Small packing plants still stack full cartons and sacks onto pallets by hand. They want a four-axis palletizing robot arm that an integrator can order from a catalogue, bolt down beside a conveyor and run for two shifts a day. It picks a load of up to 600 × 400 mm, swings it round, squares it up and sets it down level. The load never has to tip.

The arm works indoors at 5 to 40 °C, in carton dust. It stands on a concrete floor with M20 anchors and takes its power from the integrator's existing cabinet. That cabinet holds the servo drives and the stop circuit, and can feed 9.85 kW of motors in all. The gripper needs air and signals close to the tool face. About 300 arms a year are expected. The maker aims at a works cost of €16,000 each, without the cabinet.

| Need | Target or limit |
|---|---|
| Payload, gripper included | 50 kg |
| Reach, base axis to tool axis | at least 1,850 mm |
| Tool face height at 1,300 mm from the base axis | 250 to 1,250 mm |
| Swing about the base | at least ±150° |
| Turn of the load | at least ±180° |
| Top speed | base axis 90°/s, other driven axes 130°/s |
| Tilt of the load, anywhere in the range | at most 1° |
| Repeatability | ±0.5 mm |
| Base with its sockets | within 700 × 650 mm |
| Mass | at most 600 kg |
| Supply | 400 V three-phase, 9.85 kW of motors |
| Tool face | ISO 9409-1-100-6-M8 |
| Gripper services | air at 6 bar in an 8 mm tube, eight cores for 24 V and signals |
| Safety | ISO 10218-1 |

## Design

**Keeping the load level without a fifth motor**

The load never tips, so something has to hold the tool face level while the arm folds. A pitch motor at the wrist is the obvious way. With the tool axis 170 mm ahead of the wrist pivot, and about 23 kg of wrist under the same lever, it would hold 73 × 9.81 × 0.17 = 122 N m all day. That means another servo, reducer and brake at the far end, and more motor power than I would like to take from the cabinet. Two parallelograms do it with links alone: a rear rod from a fixed bracket to a triangle at the elbow, and an upper link from the triangle to the wrist. They need no drive, which suits the cost aim.

The short sides of both are 240 mm along and 135 mm up, or 275 mm long. The upper one folds flat when the forearm points 29.4° up. At 15° up, the link's lever is only 275 × sin 14.4° = 68 mm and its pull is 122 / 0.068 = 1.8 kN. I set 15° as the working limit and put a hard stop at 17°.

**Reach, and where the elbow motor goes**

The lower arm is 750 mm and the forearm 1,020 mm. The shoulder stands 150 mm ahead of the waist axis and 565 mm up. With the lower arm 80° forward and the arms 165° open, the tool axis is at 150 + 739 + 1,016 + 170 = 2,075 mm. With the lower arm upright and the forearm 15° up, the tool face is at 565 + 750 + 264 − 145 = 1,434 mm, about 1,305 mm out.

The elbow motor could sit at the shoulder and work through a crank and a third rod. That keeps weight low, but adds a crank, a rod, their bearings and a second shoulder cheek. With the drive at the elbow, 24 kg of motor and reducer cost the shoulder 24 × 9.81 × 0.75 = 177 N m. The shoulder can spare that, so the cheaper layout wins.

**What the four drives must give**

At full reach, payload and wrist ask 73 × 9.81 × 1.755 = 1,257 N m of the shoulder. I allow 1,940 with the arms' own weight. At the elbow they ask 730 N m, because the wrist only travels with the forearm's end and doesn't turn. There I allow 1,050.

| Axis | Motor | Ratio | Rated / peak, N m | Speed |
|---|---|---|---|---|
| Waist | 2.9 kW | 137 | 1,960 / 4,900 | 100°/s |
| Shoulder | 4.4 kW | 118.5 | 2,692 / 6,730 | 148°/s |
| Elbow | 1.8 kW | 121 | 1,113 / 2,778 | 148°/s |
| Flange | 0.75 kW | 81 | 154 / 417 | 148°/s |

These count 80 % efficiency and are capped at what each reducer bears. At the waist, payload and wrist alone make 73 × 2.075² = 314 kg m². The rated torque brings that to 100°/s in 0.28 s, and the arm's own inertia lengthens it.

Half a millimetre at 2,075 mm is 0.8 of an arc minute. Belts stretch too much for that and ordinary planetary gears have too much play, so all four reducers are cycloidal. Their own angular-contact bearings also carry the links, which saves main bearings.

A motor on the waist axis would block the way for the cables. I use a hollow reducer and set the motor aside, driving through 26 and 102 teeth. A steel sleeve with a 60 mm bore keeps the harness out of the grease.

**Iron below, aluminium above**

At 300 a year, sand castings beat welded boxes. One pattern with its cores gives the cable rooms, ribs and bosses that would otherwise be many plates and long welds. They ask for 1.5° of draft and 3 mm of stock on machined faces. Lower arm, forearm and wrist housing are A356, since the drives carry them. At the shoulder's peak torque, the lower arm's box, about 210 × 138 mm with 11 mm walls, sees 6,730 / 403 cm³ = 17 MPa, so stiffness sets its size. Base, turntable, bracket and triangle take the blows of the stops. They are ductile iron, which yields where grey iron would crack.

The pedestal for the triangle, the pins and the caps are turned. The rods are steel tube with welded eyes, bored to size after welding.

**When the arm runs into its stops**

The waist has a steel dog and post at 216 mm radius. Peak torque puts 4,900 / 0.216 = 22.7 kN on the post, 31 mm above its boss, which is about 520 MPa in its 24 mm shank. Quenched and tempered, 42CrMo4 yields only at about 750 MPa and holds that. A crash at full speed bends the pins, and they are changed. Whether they stop the arm first must still be worked out: payload and wrist alone bring 478 J. The shoulder meets polyurethane pads at 27° back and 82° forward.

The elbow has one 40 mm steel bar in the forearm's root, with two polyurethane bushes. One meets lugs on the lower arm's head at 58° and 167° between the arms. The other meets a rib on the triangle before the upper parallelogram can fold. There the elbow's peak torque makes 21 kN, 152 mm out from the forearm, and 508 MPa in the bar.

That blow goes on into the rear rod. With the lower arm against its rear stop, the rod's lever is 152 mm and its force 2,778 / 0.152 = 18.2 kN. The rod is bowed by 55 mm to clear the lower arm, so a 40 × 5 mm tube sees 18.2 × 55 / 4.3 cm³ plus 33 MPa, or 266 MPa. Hence S355 for this tube, while the straight link is S235.

Bar and rod both push on the triangle from behind its plate, and bend it sideways. With pockets and a rim of 19 mm, I estimate 360 to 500 MPa in its sharpest notch, against 320 MPa yield. If it cracks there, the wrist swings down and spills its load. So the plate is solid and 30 mm thick, for 5 kg more. Beside the stop rib it is 100 mm wide, and 1,134 N m make 76 MPa in it. The pull adds 9 and bending in the plate's own plane 34, so it sees 119 MPa, or 238 where a notch doubles that.

A hit at full speed is harder, but the rear rod limits it. At 34 kN its bow has grown to 62 mm, and 2.1 kN m fold the tube. If its steel yields only at 500 MPa, it folds at 46 kN, and the triangle sees 119 × 46 / 18.2 = 301 MPa. With the lower arm further forward the stop bar bends too, and I find at most about 320 MPa. Where a notch doubles that, the sum gives 640 MPa, and this iron breaks at 500. Yielding may relieve the notch, but that isn't shown. Its strain has to be calculated, and the plate thickened or the blow softened if it is too high.

**Cables and grease**

Two bundles go up through the waist and are clamped on both sides of it. The 175° of twist spreads over 1.1 m of one and 1.4 m of the other, within the cable's 180° per metre. One bundle ends at the waist and shoulder motors. The other runs inside the lower arm and forearm, with slack loops at the joints, and brings the air tube and signal lead to sockets under the wrist.

Each reducer has a nipple, a vent and a drain, so old grease is driven out through the gears. The rod and wrist pivots have sealed ball bearings. The triangle turns on two preloaded taper rollers, because both rods pull on it from one side.

**Order of work**

The waist reducer goes under the turntable, and both go into the base. Sleeve and waist motor follow, then the shoulder drive, the lower arm, and the bracket with the rear rod. Forearm and wrist are built on the bench. The triangle goes on last of the links, its bearings are shimmed and the pins are closed. Then come the harness, grease and mastering: a 6 mm ground pin through reamed holes sets each axis. Two cells under a lid on the base keep the encoders' turn counts, and can be changed from above, with the plugs left in place.

**Check against the brief**

- Payload: met for static torque at the shoulder; the tilting load on the reducers' bearings is still to be checked. The elbow has only 6 % in hand, 1,113 against the 1,050 N m I allow, so forearm and wrist must still be weighed.
- Reach: met, 2,075 mm. Height: met; 1,434 mm at the top, and 250 mm is reached with the arms 66° apart.
- Swing and turn: met, ±175° and ±360°. A 600 × 400 mm load sweeps 361 mm round the tool axis; its clearance from the arm has yet to be drawn with a gripper.
- Speed: geared for 100 and 148°/s. With 50 kg at full reach, the shoulder would need 1,940 × 2.58 / 0.8 = 6.3 kW and the elbow 3.4 kW, above their continuous ratings. The load over a packing cycle must be set against the motors' short-time curves, and bursts are to be tested.
- Tilt: to be tested. I estimate 0.85° at 15° up, where the link's lever is short, and about 0.2° with the forearm 10° or more down.
- Repeatability: to be tested.
- Base: met, 627 × 564 mm over the sockets. Mass: met, estimated at 525 kg.
- Supply: met, with the full 9.85 kW used.
- Tool face, anchor holes and gripper services: met, with six M8 threads on 100 mm, four 22 mm holes for M20, an 8 mm air tube with 16 bar unions, and an eight-pole socket.
- Dust, 5 to 40 °C and two-shift duty: to be tested; bearings and reducers are sealed. ISO 10218-1: to be assessed; every motor has a brake, and the three main axes have hard stops.
- Cost: not costed; castings, drives and assembly must be priced against the €16,000 before release. The passive levelling, the drive at the elbow and the sand castings serve it.

The stops leave two more weak spots. If the forearm hits the triangle at full speed while the lower arm is far back, the rear rod can fold, and the load tips as far as the forearm overruns. How far that is has to be tested, and a bent rod must be changed. The bracket is turned on its seat by up to about 3,600 N m, of which friction holds about 2,100 and the dowels must take the rest. A hit at full speed can shear them, and the bracket then turns until its screws bear in their holes. After a crash, the flange's level has to be checked. Both spots stay open. The stop bar needs a deeper buffer than its 8 mm of polyurethane, to stop the forearm before the rod sees 34 kN. The dowels are unhardened and carry 16 kN each even at peak torque, so they must become hardened or thicker ones.

design.py (build123d, millimetres) builds the pieces and their assembly, and ends with product, the parts list, where each made piece names the folder of its shop programs. Its other words: bodies: what moves as one, the first standing still; joins: how the copies of a body hold; joints: a tree, each at 0 in the pose drawn; loops: pins that close a linkage; couples: gears, screws, belts and cables; cables: drawn only; order: each copy with the way it comes from, and how far; show: about six seconds of the product at work; stands: false if it is held, hung or bolted down; mounted: what a wall, door or bench holds; yearly: how many are made in a year; spec: the ratings, loads, sizes and flows of such a product; drives: what moves each axis; tools: tool points with their payload; unit: two parts of one bought reducer or screw. Part 1 of 4:

FILE: design.py
"""Four-axis palletizing robot, 50 kg: waist, shoulder, elbow and flange, with two parallelograms that keep the flange level."""
import functools
import math
from bisect import bisect
from collections import namedtuple
from itertools import accumulate

from build123d import *


UP, DOWN, NEAR, FAR, BACK, AHEAD = (0, 0, 1), (0, 0, -1), (0, -1, 0), (0, 1, 0), (-1, 0, 0), (1, 0, 0)
SIDE = Plane.XZ  # the arm's plane; its z, the "out" of every link, points to the near side


def polar(radius, angle, centre=(0, 0)):
    return centre[0] + radius * math.cos(math.radians(angle)), centre[1] + radius * math.sin(math.radians(angle))


def on_ray(angle, length, across, centre=(0, 0)):
    """So far along a ray from the centre, and so far to its left."""
    return polar(across, angle + 90, polar(length, angle, centre))


def lean(height):
    return height * math.tan(math.radians(DRAFT))


def spread(count, first=0):
    return [first + 360 * k / count for k in range(count)]


def circle(diameter, angles, centre=(0, 0)):
    return [polar(diameter / 2, a, centre) for a in angles]


def grid(xs, ys):
    return [(x, y) for x in xs for y in ys]


def mirrored(half):
    return half + [(c[0], -c[1], *c[2:]) for c in reversed(half)]


def oblong(x0, x1, y0, y1, r=0):
    return [(x0, y0, r), (x1, y0, r), (x1, y1, r), (x0, y1, r)]


def face_at(origin, up, x=(1, 0, 0)):
    return Plane(origin, x_dir=x, z_dir=up)


def side_at(point, out):
    return face_at((point[0], -out, point[1]), NEAR)


def flank(point, heading, level, parting=0, at=Plane.XY):
    """A drafted wall at some level; at the parting it passes through the point, and looks toward the heading."""
    origin, normal = (*polar(-lean(abs(level - parting)), heading, point), level), (*polar(1, heading), math.copysign(lean(1), level - parting))
    return Plane(at.location * face_at(origin, normal, (*polar(1, heading + 90), 0)).location)


# ---------------------------------------------------------------- axes
SHOULDER = (150, 565)
LOWER_ARM, LEAN = 750, 20
FOREARM, PITCH = 1020, 3.5
WRIST_REACH, WRIST_DROP = 170, 145
LEVER = (240, 135)  # the short sides of both parallelograms: behind the elbow and ahead of it
ELBOW = polar(LOWER_ARM, 90 + LEAN, SHOULDER)
WRIST = polar(FOREARM, PITCH, ELBOW)
BRACKET_PIN = (SHOULDER[0] - LEVER[0], SHOULDER[1] + LEVER[1])
FRONT_PIN = (ELBOW[0] + LEVER[0], ELBOW[1] + LEVER[1])
WAIST_RANGE, FLANGE_RANGE = 175, 360
LEAN_RANGE, OVERRUN = (-25, 80), 2  # lower arm from upright, forward positive; the stops of shoulder and elbow meet only past the range
OPEN_RANGE, PITCH_LIMIT = (60, 165), 15  # between the two arms; the forearm's highest, well short of where the upper parallelogram folds flat
PAYLOAD = 50

# ---------------------------------------------------------------- shop sizes
DRAFT, STOCK, LEAD_IN, PLAY, PRESS, SLIDE = 1.5, 3, 1, 0.04, 0.02, 0.02
EDGE_BREAK = 0.3  # the programs chamfer the rims of machined faces by this much
PITCHES = {3: 0.5, 4: 0.7, 5: 0.8, 6: 1, 8: 1.25, 10: 1.5, 12: 1.75, 16: 2}
TAP_DRILLS = {3: 2.5, 4: 3.3, 5: 4.2, 6: 5, 8: 6.8, 10: 8.5, 12: 10.2, 16: 14}
CLEARANCES = {3: 3.4, 4: 4.5, 5: 5.5, 6: 6.6, 8: 9, 10: 11, 12: 13.5, 16: 17.5}
HEADS = {3: 5.5, 4: 7, 5: 8.5, 6: 10, 8: 13, 10: 16, 12: 18, 16: 24}
SOCKETS = {3: 2.5, 4: 3, 5: 4, 6: 5, 8: 6, 10: 8, 12: 10, 16: 14}
COUNTERBORES = {6: 11, 8: 14, 10: 18, 12: 20}
WASHERS = {10: (10.5, 20, 2), 12: (13, 24, 2.5)}  # ISO 7089, 300 HV: they spread the reducer screws' preload on the aluminium arm
Screw = namedtuple("Screw", "size length kind", defaults=["ISO4762"])
Bearing = namedtuple("Bearing", "name bore outside width race grams")
EYE_BEARING = Bearing("ball bearing 6205-2RS 25x52x15", 25, 52, 15, 33.6, 128)  # sealed and greased for life
HUB_BEARING, HUB_CUP = Bearing("tapered roller bearing 32010X 50x80x20", 50, 80, 20, 66, 380), 15.5
NOSE_BEARING = Bearing("ball bearing 6207-2RS 35x72x17", 35, 72, 17, 47, 290)
WHEEL_BEARING = Bearing("ball bearing 6817-2RS 85x110x13", 85, 110, 13, 94, 270)
# One ring of every bearing is pressed against a shoulder and the other slides, so that no fitting force goes through the balls
EYE_SEAT, HUB_SEAT, NOSE_SEAT = (bearing.outside - PRESS for bearing in (EYE_BEARING, HUB_BEARING, NOSE_BEARING))
WHEEL_JOURNAL, WHEEL_BORE, NOSE_JOURNAL = WHEEL_BEARING.bore + PRESS, WHEEL_BEARING.outside + SLIDE, NOSE_BEARING.bore - SLIDE
DOWEL, DOWEL_OVER = (10, 24), 0.01  # m6, pressed into reamed holes
# A dowel that only clocks a piece stands in a slot which points at the pilot, or at the other dowel: the flanks fit (10 F7), the ends leave room
SLOT_WIDTH, SLOT_FLOAT, SLOT_DEPTH, SLOT_START = DOWEL[0] + SLIDE, 1, 13, 9  # room at each end; the hole that it is milled from
ZERO_HOLE, ZERO_DEPTH = 6, 14  # each axis is mastered with a ground pin, through a reamed hole in one link into one in the next

# ---------------------------------------------------------------- drives
# Cycloidal reducers. z = 0 is the case's mounting face and +z the output side
Reducer = namedtuple("Reducer", "name ratio rated flange pilot rear front carrier bore seal cord case_screw case_holes out_screw out_holes dowel grams")
WAIST_GEAR = Reducer("hollow cycloidal reducer RV-200C, 34.86:1, 1960 N m", 34.86, 1960, (347, 30), (290, 8), (290, 8), (290, 108), (250, 119), 90, 150, 3,
                     Screw(16, 50), circle(320, spread(8, 14.5)), Screw(16, 50), circle(195, spread(9)), polar(97.5, 20), 55600)
SHOULDER_GEAR = Reducer("cycloidal reducer RV-320E, 118.5:1, 3136 N m", 118.5, 3136, (325, 25), (284, 20), (268, 62), (276, 40), (256, 48), 62, 72, 3,
                        Screw(12, 45), circle(304, spread(16, 11.25)), Screw(12, 40),
                        [p for mid in spread(3, 60) for p in circle(232, [mid + a for a in range(-30, 31, 12)]) + circle(172, [mid - 16.5, mid, mid + 16.5])], polar(95, -120), 44300)
ELBOW_GEAR = Reducer("cycloidal reducer RV-125N, 121:1, 1225 N m", 121, 1225, (221, 18), (186, 14), (170, 40), (184, 30), (160, 38), 42, 52, 2.5,
                     Screw(10, 35), circle(204, spread(24, 7.5)), Screw(10, 45),
                     [p for mid in spread(3, 60) for p in circle(116, [mid + a for a in range(-40, 41, 20)]) + circle(76, [mid - 16, mid + 16])], polar(48, 120), 13900)
FLANGE_GEAR = Reducer("cycloidal reducer RV-20E, 81:1, 167 N m", 81, 167, (145, 22), (118, 8), (118, 8), (122, 42), (104, 49), 30, 40, 2,
                      Screw(6, 35), circle(133, spread(16, 11.25)), Screw(8, 35), circle(80, spread(6, 15)), polar(38, 45), 4700)
EFFICIENCY = 0.8
# Servo motors, with their top speeds. z = 0 is the flange face and the shaft points to +z; lengths are those of stator, brake and encoder; the plugs point to +x.
Motor = namedtuple("Motor", "name rated peak rpm frame corner flange lengths cap pilot pcd screw shaft key tip plug lead grams")
WAIST_MOTOR = Motor("AC servo motor 2.9 kW 400 V 12 A, 180 frame, with shaft oil seal, 24 V brake, absolute encoder and thermal protector", 18.6, 45, 3000, 180, 230, 18, (165, 60, 70), 115, (114.3, 4), 200, Screw(12, 35), (35, 79), 10, 10, 32, 14, 19500)
SHOULDER_MOTOR = Motor("AC servo motor 4.4 kW 400 V 17 A, 180 frame, with shaft oil seal, 24 V brake, absolute encoder and thermal protector", 28.4, 71, 3000, 180, 230, 18, (235, 65, 78), 115, (114.3, 4), 200, Screw(12, 35), (35, 79), 10, 10, 32, 16, 27000)
ELBOW_MOTOR = Motor("AC servo motor 1.8 kW 400 V 6 A, 130 frame, with shaft oil seal, 24 V brake, absolute encoder and thermal protector", 11.5, 28.7, 3000, 130, 165, 12, (112, 33, 42), 84, (110, 6), 145, Screw(8, 25), (22, 55), 8, 8, 26, 10, 10100)
FLANGE_MOTOR = Motor("AC servo motor 750 W 400 V 2.6 A, 80 frame, with shaft oil seal, 24 V brake, absolute encoder and thermal protector", 2.39, 7.16, 3000, 80, 102, 8, (104, 36, 32), 80, (70, 3), 90, Screw(5, 20), (19, 35), 6, 6, 16, 8, 3400)
SIGNAL_LEAD, EARTH_LEAD, TUBE, SIGNAL_PLUG, PLUG_LENGTH = 6, 4, 8, 18, 26
SHAFT_SHOULDER = 10  # from the flange face to where a gear stops
# Input gears, sold with the reducers: (sleeve diameter, stem diameter, end from the motor's face, screw)
SHOULDER_INPUT, ELBOW_INPUT, FLANGE_INPUT = (56, 40, 129, Screw(10, 70)), (38, 28, 94, Screw(8, 55)), (28, 20, 113, Screw(6, 90))
SEAL_CORD, SEAL_GROOVE = 3, (4, 2.3)  # O-rings under the three large motors and the wrist's adapter
MOTOR_SEAL = 119  # its groove lies between the largest pilot and the edge of the smallest flange
ADAPTER_SEAL, FLANGE_MOTOR_SEAL, SEAL_STEP = 85, (70, 1.5), (74, 1.15)  # under and on the wrist's adapter
# Fresh grease goes in by a nipple on each reducer's motor side, and drives the old through the gears to a drain on its output side; a vent lets the air out
PORT, PORT_PLUG, PORT_RING = 6, Screw(6, 10), (6.2, 10, 1)
DRAIN, DRAIN_PITCH, DRAIN_WAY = Screw(10, 8, "DIN906"), 1, 9
UNION, UNION_PITCH, UNION_HEAD, UNION_SHANK = 16, 1.5, (22, 8), 22  # bulkhead fittings for the gripper's air and signals and the waist's drain
# The harness is three bundles, each gripped by rubber-lined clamps on both sides of every joint that it crosses
WIDE_BUNDLE, ARM_BUNDLE, WRIST_BUNDLE, CLAMP_STUD, CLAMP_HEIGHT = 30, 22, 18, 6, 30

# ---------------------------------------------------------------- base
BASE_PARTING, FOOT_TOP, RIB_TOP, DRUM_TOP, DRUM_R, SKIRT_R = 3, 34, 138, 234, 200, 226
FOOT = mirrored([(258, -190, 8), (212, -236, 8), (150, -236, 8), (110, -180, 10), (38, -190, 10), (-54, -282, 8), (-112, -282, 8), (-200, -240, 8)])
ANCHORS, ANCHOR_HOLE = mirrored([(168, -208), (-116, -244)]), 22  # M20 floor anchors
RIBS = [((212, -190), -45, RIB_TOP), ((243, -162), -45, RIB_TOP), ((-62, -270), -135, RIB_TOP), ((-182, -228), -135, 148)]  # tip, heading, height
RIB_THICK, RIB_LENGTH = 24, 130
NOSE_BLOCK = oblong(150, 257, -112, 112, 6)
PLUG_BOX, PLUG_BOX_TOP, PLUG_FACE = oblong(-344, -120, -167, 167, 8), 165, -338
CELL_BOX, CELL_BOX_TOP = oblong(-337.5, -120, -113, 113, 8), 226
CUP_R, FLOOR = 182, (90, 118)  # underside and reducer seat
PLUG_PLATE, PLUG_LEVEL, PLUG_WINDOW = (300, 130, 4), 87, (250, 90)
PLUG_PLATE_HOLES, PLATE_SCREW = grid((-138, 0, 138), (-56, 56)), Screw(6, 12, "ISO7380")
SOCKET_DEPTH, SOCKET_DROP, UNION_PLACES = 15, 14, [(20, 28), (-20, 28)]  # air, and the waist's drain
SOCKET_PLACES, SOCKET_CUT, SOCKET_HOLES, SOCKET_SCREW = (-62, 62), (82, 35), grid((-51.5, 51.5), (-16, 16)), Screw(4, 8)  # Han 16B bulkhead housings
LID, LID_X, LID_WINDOW = (72, 200, 3), -296, (56, 160)
LID_HOLES, LID_SCREW = grid((-26, 26), (-90, 90)), Screw(5, 12, "ISO7380")
BOARD, BOARD_HOLES, STANDOFF, BOARD_SCREW = (50, 124, 1.6), grid((-20, 20), (-57, 57)), 10, Screw(3, 6)
BOARD_PLUG, CELLS, CELL_PITCH = (0, -48), [(-10, 22), (10, 22)], 52
HOLDER_HOLES, HOLDER_HOLE = [(x + way * 6, y + way * 23.24) for x, y in CELLS for way in (1, -1)], 2.64  # two AA holders
EARTH_STUD, EARTH_SCREW, EARTH_LUG, LOCK_WASHER = (-272, -138, 163), Screw(6, 20), PLUG_BOX_TOP - 16, 0.7
SITE_EARTH = (-306, *EARTH_STUD[1:])  # for the cell's own earth strap
# The waist's stop: a dog under the table's tail meets a post on the base, just past either end of the range. A hard hit bends them, and they are changed
# The post stands close to the drum, so that the table with its tail still fits the mill
WAIST_STOP_R, STOP_PIN, STOP_NOSE, STOP_SCREW, STOP_GROOVE = 216, 24, (18, 22), Screw(8, 12, "ISO4026"), (21, 5.5, 14.5)
STOP_BOSS, STOP_BOSS_TOP, POST_DEPTH, POST_TOP = mirrored([(190, -27), (247, -27, 20)]), 192, 50, 233
DOG_DEPTH, DOG_END, DOG_WAY = 30, 213, (243, 209)  # the dog passes through a channel in the battery box
SLEEVE, SLEEVE_TOP, SLEEVE_FLANGE = (70, 60), 338, (110, 8)
SLEEVE_HOLES, SLEEVE_SCREW = circle(92, spread(4, 45)), Screw(6, 20)
SLEEVE_BUSH = (54, 20, 68, 5)  # bore, length, rim and its height: a smooth mouth at each end, in which the leads turn freely
SUMP, WAIST_DRAIN = (146, 3), (-66, 0)  # under the reducer; a tube leads from it to the plug plate
BOX_FLOOR, BASE_CLIPS = 15, [(-228, 34), (-228, -34)]

# ---------------------------------------------------------------- turntable
TABLE, TABLE_TOP, TABLE_R = 237, 277, 203
TABLE_LUGS, LUG_REACH, LUG_WIDTHS = (-40, 40), 275, (104, 44)
TABLE_TAIL = [(-185, -62), (-200, -28, 10), (-232, -28, 10), (-236, 0, 100), (-232, 28, 10), (-200, 28, 10), (-185, 62)]  # carries the stop dog
TABLE_TAB, WAIST_ZERO = oblong(-176, -130, 256, 268, 3), polar(191, 75)
TOWER_R, TOWER_TOP, ROOF, GEAR_ROOM_R = 146, 384, (305, 332), 134
TOWER_BACK, TOWER_SHROUD = 32, [(84, TOWER_TOP, 150), (10, 446, 10), (-32, 446, 10)]  # the near wall rises behind the arm's foot
MODULE, WHEEL_TEETH, PINION_TEETH, BACKLASH = 2.5, 102, 26, 0.12
WHEEL_Z, WHEEL_WIDTH, WHEEL_SEAT, WHEEL_PILOT = 263, 22, 301, (130, 3)
WHEEL_HOLES, WHEEL_SCREW = circle(112, spread(6)), Screw(8, 30)
PINION_Z, PINION_WIDTH, PINION_HUB, PINION_WASHER, PINION_SCREW = 261, 26, 52, (48, 7), Screw(10, 35, "ISO10642")
PINION_ANGLE = 143
PINION_AT = polar(MODULE * (WHEEL_TEETH + PINION_TEETH) / 2, PINION_ANGLE)
MOTOR_SEAT, MOTOR_SKIM, PINION_WAY = 350, oblong(-119.5, 93.5, -94.5, 160, 31.5), 76
LIP_SEAL = (70, 90, 10)
CHEEK_R, CHEEK_FACE, CHEEK_BACK, CRADLE, CRADLE_TOP = 175, 72, 25, (150, 107), 645
NECK = [(54, 374, 8), (188, 350, 8), (238, 416), (238, 470), (54, 470)]
FRONT_RIB = [(120, 270), (191, 270), (191, 352), (120, 372)]
NAME_PAD = [(112, 325, 4), (178, 325, 4), (178, 385, 4), (112, 385, 4)]
# The shoulder's stops: a spur of the lower arm comes down flat on a pad on either lug
STOP_ANGLES, STOP_REACH, STOP_TOP = (-40, 96), 250, 68
STOP_LUG = [(200, 400), (232, 366, 6), (*on_ray(STOP_ANGLES[0], STOP_REACH, -42, SHOULDER), 6), (*polar(STOP_REACH, STOP_ANGLES[0], SHOULDER), 6), polar(165, STOP_ANGLES[0], SHOULDER)]
REAR_STOP_LUG = [(*on_ray(STOP_ANGLES[1], length, across, SHOULDER), r) for length, across, r in ((165, 0, 0), (STOP_REACH, 0, 6), (STOP_REACH, 36, 10), (142, 86, 0))]
STOP_R, STOP_LEVEL, BUFFER, BUFFER_SEAT, BUFFER_SCREW = 218, 42, (48, 44, 20), 5, Screw(6, 20)
SWITCH_HOLES, SWITCH_THREAD = (-12, -29), (6, 12)  # in the front lug's end, for a limit switch
ZERO_EAR, ZERO_R = [(226, 690), (282, 660), (282, 748, 5), (226, 748, 5)], 198  # pinned to the spur with the lower arm upright
GAUGE_POST, GAUGE_SEAT, GAUGE_PAD, GAUGE_SCREW = (26, 24), (211, 3, 738), oblong(195, 232, 712, 741, 3), Screw(8, 30)  # takes a dial gauge, to read the shoulder's lost motion
FRONT_LUG = [(305, 598), (404, 598, 5), (404, 647, 5), (290, 647)]
REAR_LUG = [(-5, 548), (-5, 640), (-234, 640, 6), (-234, 598, 20), (-186, 553, 20)]
LIFTING_EYES, LIFTING_THREAD = [(376, 62, 642), (-200, -19, 636)], (16, 27)  # DIN 580
BRACKET_BLOCK, BLOCK_SKIM = oblong(-142, -42, 262, 356, 6), oblong(-165, -10, TABLE_TOP + 3, 434, 10)
BLOCK_UPRIGHT, UPRIGHT_BACK = oblong(-80, -22, 262, 424, 6), 115  # between the block and the tower's near wall, for the bracket's upper screws
TABLE_SCREWS, TABLE_SCREW, TABLE_SEAT = circle(376, (-110, -102, -92, -38, -150, 54)), Screw(12, 20), 271  # they close the jacking holes
BOND_AT, BOND_SCREW = polar(161, 226, SHOULDER), Screw(6, 12)  # every link that carries a motor has its own earth screw
DRUM_CLIP, DRUM_CLIP_ANGLE, CRADLE_CLIP = on_ray(STOP_ANGLES[1], 212, 26, SHOULDER), 75, polar(161, 210, SHOULDER)

# ---------------------------------------------------------------- levelling bracket, rods and triangle
ROD_PLANE, EYE, EYE_LIP, EYE_GAP = 212, (70, 48), (44, 6), 4
BOSS_R, BOSS_LENGTH = 34, 34
INNER_BOSS = ROD_PLANE - EYE[1] / 2 - EYE_GAP - BOSS_LENGTH  # far face of the bracket and of the wrist's horn
OUTER_BOSS = ROD_PLANE + EYE[1] / 2 + EYE_GAP  # far face of the triangle
PIN_HEAD, PIN_SHANK, PIN_HOLES, PIN_SCREW = (56, 8), 30, circle(43, spread(4)), Screw(5, 20)
EYE_WASHER, EYE_WASHER_SCREW = (32, 6), Screw(8, 25, "ISO10642")
EYE_CAP, EYE_HOLES, EYE_CAP_SCREW = 4, circle(61, spread(4, 45)), Screw(3, 10, "ISO10642")
ROD_TUBE, ROD_BEND, ROD_RADIUS, TUBE_START = (40, 5), 27, 1220, 30
ROD_STUDS = (270, 525)
LINK_TUBE, LINK_STUDS, STUD_SCREW = (40, 30, 3, 5), (56, 360, 714), Screw(5, 8, "ISO7380")  # the screws close the tubes' vent holes, which also take hose clips
BRACKET = [(-210, 286, 5), (-38, 286, 5), (-36, 473, 200), (-57, 702), (-90, 715), (-124, 706), (-210, 462, 120)]
BRACKET_WINDOW = [(-158, 474, 14), (-62, 474, 14), (-92, 690, 7)]
BRACKET_WING = [(-50, 285), (10, 285, 5), (10, 400, 10), (-50, 466)]
BRACKET_FACE, BRACKET_WAY = 176, oblong(-176, -78, 358, 428, 14)
# The rod tries to turn the bracket on its seat, so screws (10.9) and dowels stand far apart, under the cable way and beside it
BRACKET_HOLES = [(-126, 339), *grid((-126, -82), (305,)), *grid((-62,), (334, 366, 408))]
BRACKET_SCREW, BRACKET_DOWELS = Screw(12, 30), [(-104, 305), (-62, 387)]
BRACKET_SEAT = BRACKET_FACE - BRACKET_SCREW.size - 1
GLAND_PLATE, GLAND_AT, GLAND_HOLES, GLAND_SCREW = (150, 150, 3), (-126, 368), grid((-62, 62), (-62, 62)) + grid((-17, 24), (-18,)), Screw(6, 12, "ISO7380")
GLAND_CUTS = [((15, 24), 38), ((24, 52), 6), ((42, 24), 6)]  # a spare way, and two holes for a clip, for whoever dresses the arm from outside
BRACKET_STUD = (-86, 456, BRACKET_FACE - 3)
TRIANGLE = [(-50, -30, 8), (50, -30, 8), (134, 70, 200), (238, 106, 8), (244, 165, 8), (0, 138, 1300), (-244, 165, 8), (-238, 106, 8), (-134, 70, 200)]
HUB_R, HUB_LENGTH, TRIANGLE_TOP = 62, 46, 33  # a solid plate, for stop bar and rear rod bend it sideways
# The hub's two bearings stand back to back on a lip, and a shim under the end washer is picked to preload them
HUB_LIP, HUB_START, HUB_SHIM, HUB_SEAL = (72, 4), -2, (12.2, 18, 0.5), 0.3
HUB_STACK = 2 * HUB_BEARING.width + HUB_LIP[1]
HUB_SEATS = HUB_START + HUB_BEARING.width, HUB_LENGTH - HUB_START - HUB_BEARING.width - HUB_LIP[1]  # their depths from the back and the front
HUB_CAP, HUB_CROWN, HUB_HOLES, HUB_SCREW = (106, 6), (76, 10), circle(93, spread(4)), Screw(5, 16)
HUB_PLUG = Screw(5, 6, "ISO7380")  # closes the grease hole
HUB_WASHER, HUB_WASHER_SCREW = (58, 7), Screw(10, 30, "ISO10642")
# The elbow's stops: a bar on the forearm's root meets a rib on the triangle's back before the upper parallelogram can fold flat,
# and a lug on the lower arm's head at each end of the range. It has one polyurethane bush for the rib and one for the lugs
BAR, BAR_R, BAR_ANGLE, BAR_FOOT, BAR_TIP, BAR_SCREW = 40, 143, 120, -40, (24, 32), Screw(12, 50)
BAR_AT, BAR_TOP, BAR_HIGHEST = polar(BAR_R, BAR_ANGLE), OUTER_BOSS - 2, polar(BAR_R, BAR_ANGLE + PITCH_LIMIT + OVERRUN)
LUG_BUSH, LUG_BUSH_PRESS, BAR_STEP = (36, 56, 32), 1, 134  # seat, outside and length; it is pressed against a step of the bar, just clear of the head's rim
STOP_RIB, STOP_RIB_DEPTH = [(*on_ray(25, 0.5 - BAR / 2, across, BAR_HIGHEST), 3) for across in (-13, 18)] + [(-194, 126, 6), (-194, 100, 6)], 35

# ---------------------------------------------------------------- lower arm: x from the shoulder to the elbow, y to the rear, z out
ARM_PARTING, ARM_FACES, ARM_WALL = 127, (88, 226), 11
BEAM = [(114, -158, 20), (160, -172, 60), (370, -139, 700), (525, -134, 300), (634, -154, 70), (728, -114, 22), (738, -60), (712, 90, 18), (584, 90, 18), (574, 68), (500, 81, 300), (330, 74, 700), (114, 45)]
BEAM_ROOM = [(126, -146, 14), (161, -160, 50), (369, -127, 700), (526, -122, 300), (633, -141, 60), (712, -106, 14), (690, 77, 14), (596, 77, 14), (582, 55, 14), (499, 69, 300), (331, 62, 700), (126, 34, 14)]
ARM_NECK, NECK_WAY = 45, 32
FOOT_R, FOOT_FACES, FOOT_RIM, FOOT_FLOOR, FOOT_SEAT, FOOT_SKIRT = 175, (84, 175), (168, 148), 149, 137, (166, 115)
ARM_HUB, HUB_WAY, ARM_HUB_TOP, HUB_FLOOR, HUB_NOTCH = 65, 52, 234, 143, (70, 24)
HEAD_R, HEAD_RIM, HEAD_FACES, HEAD_SKIRT, HEAD_FLOOR, HEAD_WAY = 107, 120, (78, 160), (113, 104), 134, 90
ARM_PADS = [oblong(528, 562, -158, -120, 5), [(185, -150), (185, -176, 5), (250, -168, 15), (300, -135)]]
ARM_LIP, ARM_STUD, ARM_SCREW = oblong(696, 716, 80, 102, 4), (-83, 22, 108), Screw(8, 12)  # the screw closes a thread for a hose clip: its heading, and its place on the lower pad
ARM_FLAT, ARM_FLAT_DEPTH, ARM_FLAT_END = oblong(-20, 20, 0, 30, 12), 2, ARM_STUD[2] + 8  # milled in from the far side, for that screw's head to bear on
GATE_PAD = oblong(-FOOT_R - 0.5, -FOOT_R + 4, -16, 16)  # where the runner is ground off
ARM_WINDOWS, ARM_WINDOW = [(290, -10), (545, -30)], 70  # cable ways on the far side, each shut by a split clamp
ENTRY_FLANGE, ENTRY_HOLES, ENTRY_SCREW = (100, 8), circle(88, spread(2)), Screw(5, 16, "ISO7380")
SPUR_ANGLES = STOP_ANGLES[0] - (90 - LEAN_RANGE[1] - OVERRUN), STOP_ANGLES[1] - (90 - LEAN_RANGE[0] + OVERRUN)
SPUR_RADII, SPUR_END, SPUR_GAP = (182, 246), 18, BUFFER[2] - lean(ARM_PARTING)
SPUR = [(*on_ray(SPUR_ANGLES[0], r, SPUR_GAP), 6) for r in SPUR_RADII] + [(*on_ray(SPUR_ANGLES[1], r, -SPUR_GAP), 6) for r in SPUR_RADII[::-1]]
SPUR_ROOT, SPUR_ANGLE = [(100, -110), (150, -200), (250, -200), (250, -95, 12), (160, -62)], sum(SPUR_ANGLES) / 2  # the beam is solid behind it
HEAD_LUG_LEAN, HEAD_LUG_TOP = 20, BAR_STEP + LUG_BUSH[2] + 2
HEAD_LUG = [(*on_ray(HEAD_LUG_LEAN, length, LUG_BUSH[1] / 2, (BAR_R, 0)), 4) for length in (-36, 14)] + [(134, 57, 6), (78, 66, 4)]  # along and across the bar's ray; its face touches the bush
HEAD_LUGS = [[(*on_ray(BAR_ANGLE + end + way * OVERRUN - 180, u, way * v, (LOWER_ARM, 0)), r) for u, v, r in HEAD_LUG] for end, way in zip(OPEN_RANGE, (-1, 1))]
HEAD_DRAIN = (14, 121)  # from the reducer's bore at this radius, out through the rim at this level
PEDESTAL, PEDESTAL_TOP, PEDESTAL_LID, PEDESTAL_HOLES, PEDESTAL_SCREW = (170, 134), 236, 14, circle(150, spread(6, 30)), Screw(8, 100)
PEDESTAL_RELIEF = (137, 3)  # room for the washers

# ---------------------------------------------------------------- forearm: x from the elbow to the wrist, y up, z out
ROOT_R, ROOT_RING, ROOT_FACE, ROOT_POCKET, MOTOR_POCKET = 117, 113, 70, (89, 26), 101
FOREARM_ROWS = [(20, -104, 100, 50), (70, -118, 106, 52), (125, -103, 108, 51), (195, -63, 109, 49), (280, -40, 109, 47), (380, -28, 108, 45), (470, -26, 105, 44),
                (630, -27, 94, 43), (810, -38, 75, 42), (920, -45, 60, 41), (1015, -44, 45, 40)]  # x, bottom, top, half width
FOREARM_ROOM = [(122, -88, 97, 38), (195, -51, 99, 34), (280, -29, 99, 33), (380, -18, 98, 33), (470, -16, 95, 33), (630, -17, 84, 33), (810, -28, 65, 33), (962, -35, 44, 31)]
FOREARM_FULL = 5
FOREARM_PANEL, PANEL_FLOOR = [(205, -22, 14), (380, 26, 400), (600, 26, 8), (600, 46, 8), (420, 82, 500), (215, 92, 45)], 42
FOREARM_PADS = [[(722, 70), (758, 70), (758, 89, 3), (722, 91, 3)], [(958, 40), (988, 40), (988, 72, 4), (958, 74, 4)]]
ROOT_PAD, ROOT_PAD_TOP, ELBOW_ZERO, ZERO_OPEN = oblong(100, 156, -6, 38, 4), 62, (143, 16), 75  # pinned to its twin on the lower arm with the arms this far open
HEAD_PAD, HEAD_ZERO = [(*on_ray(ZERO_OPEN - 180, x, y, (LOWER_ARM, 0)), r) for x, y, r in ROOT_PAD], on_ray(ZERO_OPEN - 180, *ELBOW_ZERO, (LOWER_ARM, 0))
EAR_R, EAR_WEB = 32, [on_ray(BAR_ANGLE, u, v) for u, v in mirrored([(85, -52), (148, -27)])]  # holds the stop bar
FOREARM_WINDOW = (300, 430, 36)  # in the underside: from, to, width
FOREARM_WAYS, FOREARM_WAY = [(185, 25), (775, 14)], 44  # cable ways on the far side
ROOT_CLIP, ROOT_CLIP_ANGLE, NOSE_CLIP = polar(112, -100), 15, (850, 12, -46)
NOSE_R, NOSE_FACE, NOSE_WAY = 50, 70, 60

# ---------------------------------------------------------------- wrist: x forward from the pivot, y up, z out
TUB_R, TUB_BOTTOM, TUB_FLOOR, TUB_ROOM, TUB_PAD = 115, -62, -38, 101, (78, -66)
FORK, FORK_FACE, FORK_BOSS = (74, 92, 114), 118, 49
CHEEK = [(-20, -40), (20, -58, 30), (175, -62), (175, -2), (100, -2), (30, 30)]
STRUT = [(15, -20, 44, 93, 113), (70, -14, 49, 93, 113), (106, 6, 61, 96, 118), (142, 42, 80, 108, 132), (180, 72, 103, 130, 154), (215, 100, 132, 151, 175), (240, 118, 152, 156, 178)]
POST = [(-57, 196, 262, 50, 106), (-25, 196, 274, 30, 110), (2, 198, 282, 22, 116), (24, 205, 288, 54, 126), (48, 211, 291, 80, 140), (90, 219, 296, 112, 166), (122, 216, 292, 132, 179), (150, 216, 272, 148, 180)]
TRUNNION_HEAD, TRUNNION_SHANK, TRUNNION_HOLES, TRUNNION_SCREW = (86, 9), 46, circle(72, spread(4)), Screw(6, 20)
JACKING_HOLES = circle(72, spread(2, 45))  # two of its screws draw a trunnion out again
SHIM = (35.1, 45, 0.5)  # picked to take the end play out of the wrist's bearings
ADAPTER, ADAPTER_TOP, ADAPTER_SPIGOT, ADAPTER_HOLES, ADAPTER_SCREW = 124, 14, (80, 6), circle(104, spread(4)), Screw(6, 55)
TOOL_D, TOOL_LAP, TOOL_RECESS, TOOL_HOLES, TOOL_DOWEL = 125, 6, (63, 6), circle(100, spread(6)), (polar(50, 90), 8)  # ISO 9409-1-100-6-M8
TOOL_DRAIN = (8, 165, 10)  # from the reducer's bore at this radius, out through the rim at this angle and level
FLANGE_ZERO = polar(92, 90)  # in line with the tool's dowel hole: a gauge arm that sits in that and the recess is pinned to it
OUTLETS = circle(180, (225, 255))  # air and signals for the gripper, under the tub
WRIST_CLIP, WRIST_CLIP_ANGLE = (74, -26, 3 - FORK[2]), 30
WRIST_STUDS, WRIST_SCREW = [(34, -57, 100), (127, -60.5, 100), (152, -61, 100)], Screw(5, 8)  # they close threads for the gripper's hose clips

# ---------------------------------------------------------------- machined faces, each in its piece's frame, z out of the metal
WAIST_FACE = face_at((0, 0, TABLE), DOWN)
SEAL_FACE = face_at((0, 0, WHEEL_SEAT + WHEEL_BEARING.width + 2), DOWN)
WAIST_MOTOR_FACE = face_at((*PINION_AT, MOTOR_SEAT), UP)
SHOULDER_FACE = side_at(SHOULDER, CHEEK_FACE)
SHOULDER_MOTOR_FACE = face_at((SHOULDER[0], CHEEK_BACK, SHOULDER[1]), FAR)
CRADLE_CLIP_FACE = face_at((CRADLE_CLIP[0], CRADLE[1] - 1, CRADLE_CLIP[1]), FAR, UP)
BLOCK_FACE = SIDE.offset(INNER_BOSS)
WAIST_PORTS = [face_at((0, TOWER_R - 1, 298), FAR), face_at((PINION_AT[0], PINION_AT[1] + 52, 290), FAR)]
SHOULDER_PORTS = [SHOULDER_MOTOR_FACE.shift_origin(SHOULDER_MOTOR_FACE.from_local_coords((0, y, 0))) for y in (112, -112)]
ELBOW_PORTS = [face_at((0, y, 0), DOWN) for y in (-74, 74)]
FLANGE_PORTS = [face_at((x, 56, 43), (0, 1, 0)) for x in (18, -18)]
BOND_FACES = [face_at((BOND_AT[0], CRADLE[1] - 1, BOND_AT[1]), FAR), face_at((76, 0, 0), DOWN), face_at((120, -38, 3 - FORK[2]), DOWN)]  # turntable, forearm, wrist
BUFFER_FACES = [flank(polar(STOP_R, angle, SHOULDER), angle + way * 90, STOP_LEVEL, at=SIDE) for angle, way in zip(STOP_ANGLES, (1, -1))]
SWITCH_FACES = [flank(on_ray(STOP_ANGLES[0], STOP_REACH, across, SHOULDER), STOP_ANGLES[0], 20, at=SIDE) for across in SWITCH_HOLES]
EAR_FACE, DRUM_CLIP_FACE = side_at(polar(ZERO_R, 90 + SPUR_ANGLE, SHOULDER), 10), face_at((DRUM_CLIP[0], 0, DRUM_CLIP[1]), FAR, (math.cos(math.radians(DRUM_CLIP_ANGLE)), 0, math.sin(math.radians(DRUM_CLIP_ANGLE))))
POST_FACE, DOG_FACE = face_at((WAIST_STOP_R, 0, STOP_BOSS_TOP), UP), face_at((-WAIST_STOP_R, 0, TABLE), DOWN)
# The set screws of post and dog: out of the metal from where each one's tip bears in its groove
SET_FACES = [face_at((x, STOP_GROOVE[0] / 2, z), FAR) for x, z in ((WAIST_STOP_R, STOP_BOSS_TOP - POST_DEPTH + sum(STOP_GROOVE[1:]) / 2), (-WAIST_STOP_R, TABLE + DOG_DEPTH - sum(STOP_GROOVE[1:]) / 2))]
SET_WALL = 18
SPUR_FACE, ARM_BACK = face_at((*polar(ZERO_R, SPUR_ANGLE), SPUR_END), DOWN), [face_at((*p, ARM_FACES[0]), DOWN) for p in ARM_WINDOWS]
ARM_STUD_AT = on_ray(ARM_STUD[0], -ARM_FLAT_DEPTH, ARM_STUD[1], ARM_PADS[1][1])
ARM_STUD_FACE = face_at((*ARM_STUD_AT, ARM_STUD[2]), (*polar(1, ARM_STUD[0]), 0), (*polar(1, ARM_STUD[0] + 90), 0))
ARM_FLAT_FACE = face_at((*ARM_STUD_AT, ARM_FLAT_END), DOWN, ARM_STUD_FACE.x_dir)
HEAD_DRAIN_FACE = face_at((LOWER_ARM + HEAD_RIM, 0, HEAD_DRAIN[1]), AHEAD, FAR)
TOOL_DRAIN_FACE = face_at((*polar(TOOL_D / 2, TOOL_DRAIN[1]), TOOL_DRAIN[2]), (*polar(1, TOOL_DRAIN[1]), 0), UP)
SEAT_FACE, UNDER_FACE = face_at((0, 0, FLOOR[1]), UP), face_at((0, 0, FLOOR[0]), DOWN)
REAR_FACE, LID_FACE = face_at((PLUG_FACE, 0, PLUG_LEVEL), BACK, (0, -1, 0)), face_at((LID_X, 0, CELL_BOX_TOP), UP)
FOOT_OUT = CHEEK_FACE + SHOULDER_GEAR.carrier[1]
HEAD_OUT = ROOT_FACE + ELBOW_GEAR.carrier[1]
ELBOW_FACE, ELBOW_MOTOR_FACE = face_at((0, 0, ROOT_FACE), UP), face_at((0, 0, 0), DOWN)
FLANGE_FACE, TUB_FACE = face_at((WRIST_REACH, TUB_PAD[1], 0), (0, -1, 0)), face_at((WRIST_REACH, TUB_FLOOR, 0), (0, 1, 0))
ROOT_CLIP_FACE = face_at((*ROOT_CLIP, -ROOT_FACE + 0.5), DOWN, (*polar(1, ROOT_CLIP_ANGLE), 0))
NOSE_CLIP_FACE, WRIST_CLIP_FACE, OUTLET_FACE = face_at(NOSE_CLIP, DOWN), face_at(WRIST_CLIP, DOWN, (*polar(1, WRIST_CLIP_ANGLE), 0)), FLANGE_FACE.offset(-5)
WRIST_STUD_FACES = [face_at(p, (0, -1, 0)) for p in WRIST_STUDS]
HORN_FACE = face_at((*LEVER, INNER_BOSS), DOWN)
TOOL_THICK = WRIST_DROP + TUB_PAD[1] - FLANGE_GEAR.carrier[1]


# ================================================================ ways of shaping
def outline(corners):
    """A face in XY from corners (x, y) or (x, y, radius)."""
    if sum(a[0] * b[1] - a[1] * b[0] for a, b in zip(corners, corners[1:] + corners[:1])) < 0:
        corners = corners[::-1]
    points, runs = [Vector(c[0], c[1]) for c in corners], []
    for k, (corner, p) in enumerate(zip(corners, points)):
        a, b = (points[k - 1] - p).normalized(), (points[(k + 1) % len(points)] - p).normalized()
        r, half = corner[2] if len(corner) > 2 else 0, math.radians(a.get_angle(b)) / 2
        runs.append((p + a * (r / math.tan(half)), p + (a + b).normalized() * (r / math.sin(half) - r), p + b * (r / math.tan(half))) if r else (p,))
    edges = []
    for run, following in zip(runs, runs[1:] + runs[:1]):
        if len(run) == 3:
            edges.append(Edge.make_three_point_arc(*run))
        edges.append(Edge.make_line(run[-1], following[0]))
    return Face(Wire(edges))


def drafted(corners, low, high, parting=0, edge=0, at=Plane.XY):
    """A cast prism from low to high, widest at the parting, its end edges rounded."""
    start, halves = min(max(parting, low), high), []
    for end in (low, high):
        if end != start:
            half = Solid.extrude_taper(outline(corners), (0, 0, abs(end - start)), DRAFT)
            half = half.fillet(edge, half.faces().sort_by(Axis.Z)[-1].edges()) if edge else half
            halves.append(Pos(0, 0, start) * (half if end > start else half.mirror(Plane.XY)))
    return at.location * (halves[0].fuse(halves[1]) if len(halves) > 1 else halves[0])


def prism(corners, low, high, at=Plane.XY):
    return at.location * Solid.extrude(outline(corners).moved(Pos(0, 0, low)), (0, 0, high - low))


def revolved(corners, at=Plane.XY):
    """A round body about z from corners (radius, z) or (radius, z, fillet)."""
    return at.location * Solid.revolve(Plane.XZ.location * outline(corners), 360, Axis.Z)


def boss(centre, radius, root, tip, edge=3, flare=0, at=Plane.XY):
    """A cast round boss that narrows from its root to its tip; flare blends it into the wall it stands on."""
    way, top = math.copysign(1, tip - root), radius - lean(abs(tip - root))
    foot = [(0, root - way), (radius + flare + 1, root - way), (radius + flare + 1, root), (radius, root + way * 0.2, flare)] if flare else [(0, root), (radius, root)]
    return at.location * Pos(*centre) * revolved(foot + [(top, tip, edge), (0, tip)])


def barrel(centre, radius, low, high, parting=0, edge=3):
    """A cast round body through the parting."""
    return Pos(*centre) * revolved([(0, low), (radius - lean(parting - low), low, edge), (radius, parting), (radius - lean(high - parting), high, edge), (0, high)])


def broken(corners):
    """A turned profile, with the corners (radius, z, size) chamfered."""
    out = []
    for k, c in enumerate(corners):
        p = Vector(c[0], c[1])
        near = [p + (Vector(*n[:2]) - p).normalized() * c[2] for n in (corners[k - 1], corners[(k + 1) % len(corners)])] if len(c) > 2 else [p]
        out += [(round(q.X, 3), round(q.Y, 3)) for q in near]
    return out


def blend(piece, feature, radius):
    """Adds a cast feature, with a fillet round its root."""
    add(feature)
    fillet(piece.edges(Select.NEW), radius)


def cut(tool, face=Plane.XY, points=((0, 0),)):
    add([face.location * Pos(*p) * tool for p in points], mode=Mode.SUBTRACT)


def spotface(face, diameter, height=12, points=((0, 0),)):
    cut(Solid.make_cylinder(diameter / 2, height), face, points)


def skim(face, corners, height=12):
    cut(prism(corners, 0, height), face)


def seat(face, diameter, depth, points=((0, 0),), lead=LEAD_IN):
    """A machined bore with its lead-in."""
    r = diameter / 2
    cut(revolved([(0, -depth), (r, -depth), (r, -lead), (r + lead, 0), (0, 0)]), face, points)


def drilled(face, points, diameter, depth):
    cut(Solid.make_cylinder(diameter / 2, depth).moved(Pos(0, 0, -depth)), face, points)


def dowel_slot(face, point, through, toward=(0, 0)):
    """Milled from a drilled hole, which goes on to the depth through."""
    with BuildSketch(face, mode=Mode.PRIVATE) as slot:
        with Locations(point):
            SlotCenterToCenter(2 * SLOT_FLOAT, SLOT_WIDTH, rotation=math.degrees(math.atan2(point[1] - toward[1], point[0] - toward[0])))
    extrude(slot.sketch, -SLOT_DEPTH, mode=Mode.SUBTRACT)
    drilled(face, [point], SLOT_START, through)


def thread_depth(screw, grip):
    return math.ceil(screw.length - grip + 2 * PITCHES[screw.size])


def pilot_depth(size, depth):
    return math.ceil(depth + 2 * PITCHES[size])


def tap_drill(size, pitch=None):
    return size - pitch if pitch else TAP_DRILLS[size]


def tapped(face, points, size, depth, through=None, pitch=None):
    """Threads to depth, coarse unless a pitch is given; the tap drill goes two pitches deeper, or through."""
    core, deep = tap_drill(size, pitch) / 2, through or pilot_depth(size, depth)
    cut(revolved([(0, 0), (size / 2, 0), (size / 2, -depth), (core, -depth), (core, -deep), (0, -deep - 0.364 * core)]), face, points)


def drain(face, length):
    """A drilled way, tapped for its plug."""
    tapped(face, [(0, 0)], DRAIN.size, DRAIN.length + 3, length, DRAIN_PITCH)


def counterbored(face, points, size, depth, height):
    """Screw holes: face is where the heads bear, and the counterbore rises by height."""
    r, head = CLEARANCES[size] / 2, COUNTERBORES[size] / 2
    cut(revolved([(0, -depth), (r, -depth), (r, 0), (head, 0), (head, height), (0, height)]), face, points)


def countersunk(face, points, size, depth):
    r, head = CLEARANCES[size] / 2, 1.12 * size
    cut(revolved([(0, -depth), (r, -depth), (r, r - head), (head, 0), (0, 0)]), face, points)


def motor_holes(motor):
    return circle(motor.pcd, spread(4, 45))


def flipped(points):
    """The same holes, seen from the opposite face."""
    return [(x, -y) for x, y in points]


def seal_groove(face, bore):
    cut(revolved(oblong(bore / 2, bore / 2 + SEAL_GROOVE[0], -SEAL_GROOVE[1], 0)), face)


def motor_seat(face, motor, depth):
    """Pilot bore, O-ring groove and the four threads of a servo motor."""
    seat(face, motor.pilot[0], depth)
    seal_groove(face, MOTOR_SEAL)
    tapped(face, motor_holes(motor), motor.screw.size, thread_depth(motor.screw, motor.flange))


def grease_ports(faces, wall, depth=12):
    for face in faces:
        tapped(face, [(0, 0)], PORT, depth, wall)


def earth_point(face):
    """Bare metal under the lug."""
    spotface(face, 14, 4)
    tapped(face, [(0, 0)], BOND_SCREW.size, thread_depth(BOND_SCREW, LOCK_WASHER))


def reducer_seat(face, gear):
    seat(face, gear.pilot[0], gear.pilot[1] + 1)
    tapped(face, gear.case_holes, gear.case_screw.size, thread_depth(gear.case_screw, gear.flange[1]))


def pin_seat(face, points=((0, 0),)):
    """The bore and four threads of a rod pin, from the side of its head."""
    seat(face, PIN_SHANK, BOSS_LENGTH, points)
    tapped(face, [(x + u, y + v) for x, y in points for u, v in PIN_HOLES], PIN_SCREW.size, thread_depth(PIN_SCREW, PIN_HEAD[1]))


def section(x, y0, y1, z0, z1, n, slope):
    """A full oval across X, whose halves lean in from their middle by the draft."""
    y, half, mid, edges = (y0 + y1) / 2, (y1 - y0) / 2, (z0 + z1) / 2, []
    for high in (z1 - mid, z0 - mid):
        inward = slope * abs(high)
        turns = [k * math.pi / 400 for k in range(401)]
        rise = [abs(math.sin(t)) ** (2 / n) if 0 < k < 400 else 0 for k, t in enumerate(turns)]
        fine = [Vector(x, y + (half - inward * r) * math.copysign(abs(math.cos(t)) ** (2 / n), math.cos(t)), mid + high * r) for t, r in zip(turns, rise)]
        run = [0, *accumulate((b - a).length for a, b in zip(fine, fine[1:]))]
        spots = [(bisect(run, s := run[-1] * k / 12) - 1, s) for k in range(1, 12)]
        points = [fine[0], *(fine[i] + (fine[i + 1] - fine[i]) * ((s - run[i]) / (run[i + 1] - run[i])) for i, s in spots), fine[-1]]
        ways = [Vector(0, -inward, way * high).normalized() * (run[-1] / 12) for way in (1, -1)]
        edges.append(Edge.make_spline(points, ways, parameters=list(range(13)), scale=False))
    return Wire(edges)


def lofted(rows, n, count=20, at=Plane.XY):
    """A smooth body along X through rows (x, y0, y1, z0, z1), laid at even steps on curves that don't overshoot them."""
    steps = [b[0] - a[0] for a, b in zip(rows, rows[1:])]
    rates = [[(v - u) / h for u, v in zip(a, b)] for a, b, h in zip(rows, rows[1:], steps)]
    slopes = [rates[0], *([2 * p * q / (p + q) if p * q > 0 else 0 for p, q in zip(a, b)] for a, b in zip(rates, rates[1:])), rates[-1]]
    wires = []
    for i in range(count):
        x = rows[0][0] + i * sum(steps) / (count - 1)
        k = min(bisect([r[0] for r in rows], x) - 1, len(steps) - 1)
        t, h = (x - rows[k][0]) / steps[k], steps[k]
        row = [(1 + 2 * t) * (1 - t) ** 2 * a + t * (1 - t) ** 2 * h * p + t * t * (3 - 2 * t) * b + t * t * (t - 1) * h * q for a, b, p, q in zip(rows[k], rows[k + 1], slopes[k], slopes[k + 1])]
        wires.append(at.location * section(*row, n, lean(1.5)))
    return Solid.make_loft(wires)


# ================================================================ castings: the body as poured, its cored rooms, and the machined piece
@functools.cache
def base_body():
    """Pulled upward: foot plate, skirt, drum, ribs and the two boxes at the back."""
    with BuildPart() as body:
        add(drafted(FOOT, BASE_PARTING, FOOT_TOP, edge=3))
        add(revolved([(0, BASE_PARTING), (SKIRT_R + 9, BASE_PARTING), (SKIRT_R + 8, FOOT_TOP - 2, 2), (SKIRT_R, FOOT_TOP - 1, 4), (SKIRT_R - 2, 100, 10),
                      (DRUM_R + 2, RIB_TOP - 2, 6), (DRUM_R - 1, DRUM_TOP, 2), (0, DRUM_TOP)]))
        for (x, y), heading, top in RIBS:
            rib = drafted(oblong(-RIB_LENGTH, 0, -RIB_THICK / 2, RIB_THICK / 2, 9), FOOT_TOP - 10, top, edge=5)
            add([Pos(x, way * y) * Rot(0, 0, way * heading) * rib for way in (1, -1)])
        add(drafted(NOSE_BLOCK, BASE_PARTING, RIB_TOP + 2, edge=1.5))
        add(drafted(PLUG_BOX, BASE_PARTING, PLUG_BOX_TOP, edge=3))
        add(drafted(CELL_BOX, PLUG_BOX_TOP - 10, CELL_BOX_TOP - 3, edge=3).cut(revolved([(0, DOG_WAY[1]), (DOG_WAY[0], DOG_WAY[1], 3), (DOG_WAY[0] + 1, TABLE), (0, TABLE)])))
        add(drafted(oblong(-LID[0] / 2 - 2, LID[0] / 2 + 2, -LID[1] / 2 - 2, LID[1] / 2 + 2, 6), -10, STOCK, -10, at=LID_FACE))
        add(drafted(STOP_BOSS, RIB_TOP + 1, STOP_BOSS_TOP + STOCK, edge=2))
        add([boss(p, 26, BASE_PARTING + 1, -STOCK, 1) for p in ANCHORS])
        pad = WAIST_GEAR.carrier[0] / 2 + 13
        cut(revolved([(0, FLOOR[1] + 5), (pad, FLOOR[1] + 5, 2), (pad + 2, FLOOR[1] - 6, 4), (CUP_R - 3, FLOOR[1] - 6, 10), (CUP_R + 0.5, DRUM_TOP + 10), (0, DRUM_TOP + 10)]))
    return body.part


@functools.cache
def base_rooms():
    """The chamber under the reducer, and the plug and battery rooms that open into it"""
    with BuildPart() as rooms:
        add(prism(oblong(-325, -130, -98, 98, 10), 100, CELL_BOX_TOP - 12))
        cut(Solid.make_cylinder(DOG_WAY[0] + 12, 50).moved(Pos(0, 0, DOG_WAY[1] - 12)))
        add(prism(oblong(-326, -130, -150, 150, 10), BOX_FLOOR, PLUG_BOX_TOP - 13))
        add(prism(oblong(160, 241, -96, 96, 10), -10, RIB_TOP - 12))
        cut(Solid.make_cylinder(DRUM_R - 2, 300).moved(Pos(0, 0, FLOOR[0] - 4)))
        add(revolved([(0, -10), (SKIRT_R - 17, -10), (SKIRT_R - 19, FLOOR[0] + 2, 14), (124, FLOOR[0] + 2, 3), (120, FLOOR[0] - STOCK, 3), (32, FLOOR[0] - STOCK), (32, FLOOR[1] + 15), (0, FLOOR[1] + 15)]))
        add(prism(oblong(-PLUG_WINDOW[0] / 2, PLUG_WINDOW[0] / 2, -PLUG_WINDOW[1] / 2, PLUG_WINDOW[1] / 2, 12), -20, 20, REAR_FACE))
        add(prism(oblong(-LID_WINDOW[0] / 2, LID_WINDOW[0] / 2, -LID_WINDOW[1] / 2, LID_WINDOW[1] / 2, 12), -20, 12, LID_FACE))
    return rooms.part

def make_base():
    gear = WAIST_GEAR
    with BuildPart() as base:
        add(base_body())
        cut(base_rooms())
        spotface(face_at((0, 0, 0), DOWN), 60, points=ANCHORS)
        spotface(Plane.XY.offset(FOOT_TOP - 2), 40, points=ANCHORS)
        drilled(Plane.XY.offset(FOOT_TOP), ANCHORS, ANCHOR_HOLE, FOOT_TOP)
        seat(SEAT_FACE.offset(5), gear.carrier[0], 5)
        drilled(SEAT_FACE, [(0, 0)], *SUMP)
        drilled(UNDER_FACE, [WAIST_DRAIN], DRAIN.size, FLOOR[1] - FLOOR[0])
        drilled(Plane.XY.offset(DRUM_TOP), [WAIST_ZERO], ZERO_HOLE, ZERO_DEPTH)
        drilled(Plane.XY.offset(BOX_FLOOR), BASE_CLIPS, CLAMP_STUD, BOX_FLOOR)
        spotface(UNDER_FACE, 246)
        seat(UNDER_FACE, SLEEVE[0], FLOOR[1] - FLOOR[0])
        drilled(UNDER_FACE, gear.out_holes, CLEARANCES[gear.out_screw.size], FLOOR[1] - FLOOR[0])
        dowel_slot(SEAT_FACE, *flipped([gear.dowel]), FLOOR[1] - FLOOR[0])
        tapped(UNDER_FACE, SLEEVE_HOLES, SLEEVE_SCREW.size, thread_depth(SLEEVE_SCREW, SLEEVE_FLANGE[1]))
        skim(REAR_FACE, oblong(-180, 180, -90, 90))
        drilled(REAR_FACE, PLUG_PLATE_HOLES, PLATE_SCREW.size, 13)
        skim(LID_FACE, oblong(-46, 46, -110, 110))
        drilled(LID_FACE, LID_HOLES, LID_SCREW.size, 13)
        skim(POST_FACE, oblong(-14, 36, -35, 35))
        drilled(POST_FACE, [(0, 0)], STOP_PIN, POST_DEPTH)
        drilled(SET_FACES[0].offset(SET_WALL), [(0, 0)], STOP_SCREW.size, SET_WALL)
        for stud in (EARTH_STUD, SITE_EARTH):
            spotface(face_at(stud, UP), 20)
            drilled(face_at(stud, UP), [(0, 0)], EARTH_SCREW.size, 12)
    return base.part


def table_slab(x0, x1, half):
    """The table's thickness, which tapers to both sides; the underside carries its stock."""
    side = [(half, TABLE - 5.6 + half / 56), (half, TABLE_TOP - lean(half))]
    return prism([(0, TABLE - 5.6), *side, (0, TABLE_TOP), *((-y, z) for y, z in reversed(side))], x0, x1, Plane.YZ)


@functools.cache
def turntable_body():
    """Pulled to both sides from the arm's middle plane: table, gear tower, shoulder housing and lugs."""
    x, y = PINION_AT
    cheek = side_at(SHOULDER, 0)
    with BuildPart() as table:
        with BuildSketch() as plan:
            Circle(TABLE_R)
            add([Rot(0, 0, a) * outline(mirrored([(TABLE_R - 20, -LUG_WIDTHS[0] / 2), (LUG_REACH, -LUG_WIDTHS[1] / 2, 6)])) for a in TABLE_LUGS])
            fillet([v for v in plan.vertices() if abs(Vector(v).length - TABLE_R) < 0.01 and v.X > 0 and abs(v.Y) > 1], 20)
            add(outline(TABLE_TAIL))
        extrude(plan.sketch, 400)
        add(table_slab(-300, 300, 210), mode=Mode.INTERSECT)
    with BuildPart() as tower:
        add(Rot(0, 0, 150) * revolved([(0, 250), (TOWER_R + 16, 250), (TOWER_R + 16, TABLE_TOP - 7), (TOWER_R, TABLE_TOP - 2, 12), (TOWER_R, 460), (0, 460)]))
        low = [(-TOWER_BACK, ROOF[1] + 2, 6), (-170, ROOF[1] + 2), (-170, 260), (170, 260), (170, TOWER_TOP)]
        add(drafted(low + [(-TOWER_BACK, TOWER_TOP, 8)], -165, 0, at=SIDE).fuse(drafted(low + TOWER_SHROUD, 0, 165, at=SIDE)), mode=Mode.INTERSECT)
    with BuildPart() as cradle:
        add(revolved([(CRADLE[0] - 2, -CHEEK_BACK + 8), (CHEEK_R - 1, -CHEEK_BACK + 8), (CHEEK_R - 3.5, -CRADLE[1], 5), (CRADLE[0] + 1, -CRADLE[1], 5)], cheek))
        add(drafted(oblong(-100, 400, 300, CRADLE_TOP), -120, 0, at=SIDE), mode=Mode.INTERSECT)
    with BuildPart() as body:
        add(cheek.location * Rot(0, 0, 100) * barrel((0, 0), CHEEK_R, -CHEEK_BACK + 4, CHEEK_FACE + STOCK))
        blend(body, drafted(ZERO_EAR, -16, 10, edge=3, at=SIDE), 5)
        add(drafted(GAUGE_PAD, -15, 9, edge=2, at=SIDE))
        add(drafted(REAR_LUG, 0, 38, edge=3, at=SIDE))
        add(drafted(STOP_LUG, -12, STOP_TOP, edge=3, at=SIDE))
        add(drafted(REAR_STOP_LUG, 0, STOP_TOP, edge=3, at=SIDE))
        add(cradle.part)
        add(drafted(FRONT_LUG, -100, 6, edge=2, at=SIDE))
        add(drafted(NECK, -60, 66, edge=6, at=SIDE))
        add(table.part.fuse(tower.part))
        add(drafted(FRONT_RIB, -58, 8, edge=4, at=SIDE))
        add(drafted(NAME_PAD, 0, 82, edge=1.5, at=SIDE))
        add(drafted(TABLE_TAB, 100, 142, edge=1.5, at=SIDE))
        add(drafted(BRACKET_BLOCK, 0, INNER_BOSS + STOCK, edge=1.5, at=SIDE))
        add(drafted(BLOCK_UPRIGHT, UPRIGHT_BACK, INNER_BOSS + STOCK, edge=1.5, at=SIDE))
        add(drafted(oblong(x - 56, x + 56, 242, 340, 16), -y - 54, 0, edge=10, at=SIDE))
        add(drafted(oblong(x - 95, x + 92, MOTOR_SEAT - 34, MOTOR_SEAT + 7), -y - 92, 0, at=SIDE))
        cut(revolved([(0, -CHEEK_BACK + 4), (CRADLE[0] - 4, -CHEEK_BACK + 4, 6), (CRADLE[0] - 1, -120), (0, -120)], cheek))
        add(boss((0, 0), 126, -CHEEK_BACK + 6, -CHEEK_BACK - STOCK, 1, at=cheek))
        bore = SHOULDER_GEAR.pilot[0] / 2 - STOCK
        cut(revolved([(0, -40), (55, -40), (53, 0), (54, 6), (bore - 2, 6, 3), (bore + 0.4, 90), (0, 90)], cheek))
    return body.part


@functools.cache
def turntable_rooms():
    """The gear room with the pinion's pocket, and over its roof the cable chamber"""
    with BuildPart() as rooms:
        Cylinder(TOWER_R - 15, 500, align=(Align.CENTER, Align.CENTER, Align.MIN))
        add(prism([(-TOWER_BACK - 2, ROOF[1]), (140, ROOF[1]), (140, TOWER_TOP - 16), (58, TOWER_TOP - 16, 6), (58, 455), (-TOWER_BACK - 2, 455)], -140, 140, SIDE), mode=Mode.INTERSECT)
        cut(Solid.make_cylinder(CHEEK_R + 0.5, CRADLE[1] + CHEEK_FACE + STOCK), side_at(SHOULDER, -CRADLE[1]))
        add(revolved([(0, TABLE - 20), (GEAR_ROOM_R + 6, TABLE - 20), (GEAR_ROOM_R + 6, TABLE + 12), (GEAR_ROOM_R, TABLE + 20), (GEAR_ROOM_R, ROOF[0], 8), (72, ROOF[0]), (66, WHEEL_SEAT - 3),
                      (34, WHEEL_SEAT - 3), (34, ROOF[1] + 10), (0, ROOF[1] + 10)]))
        add(Pos(*PINION_AT) * revolved([(0, TABLE + 13), (41, TABLE + 13, 4), (41, MOTOR_SEAT - 18, 4), (0, MOTOR_SEAT - 18)]))
    return rooms.part
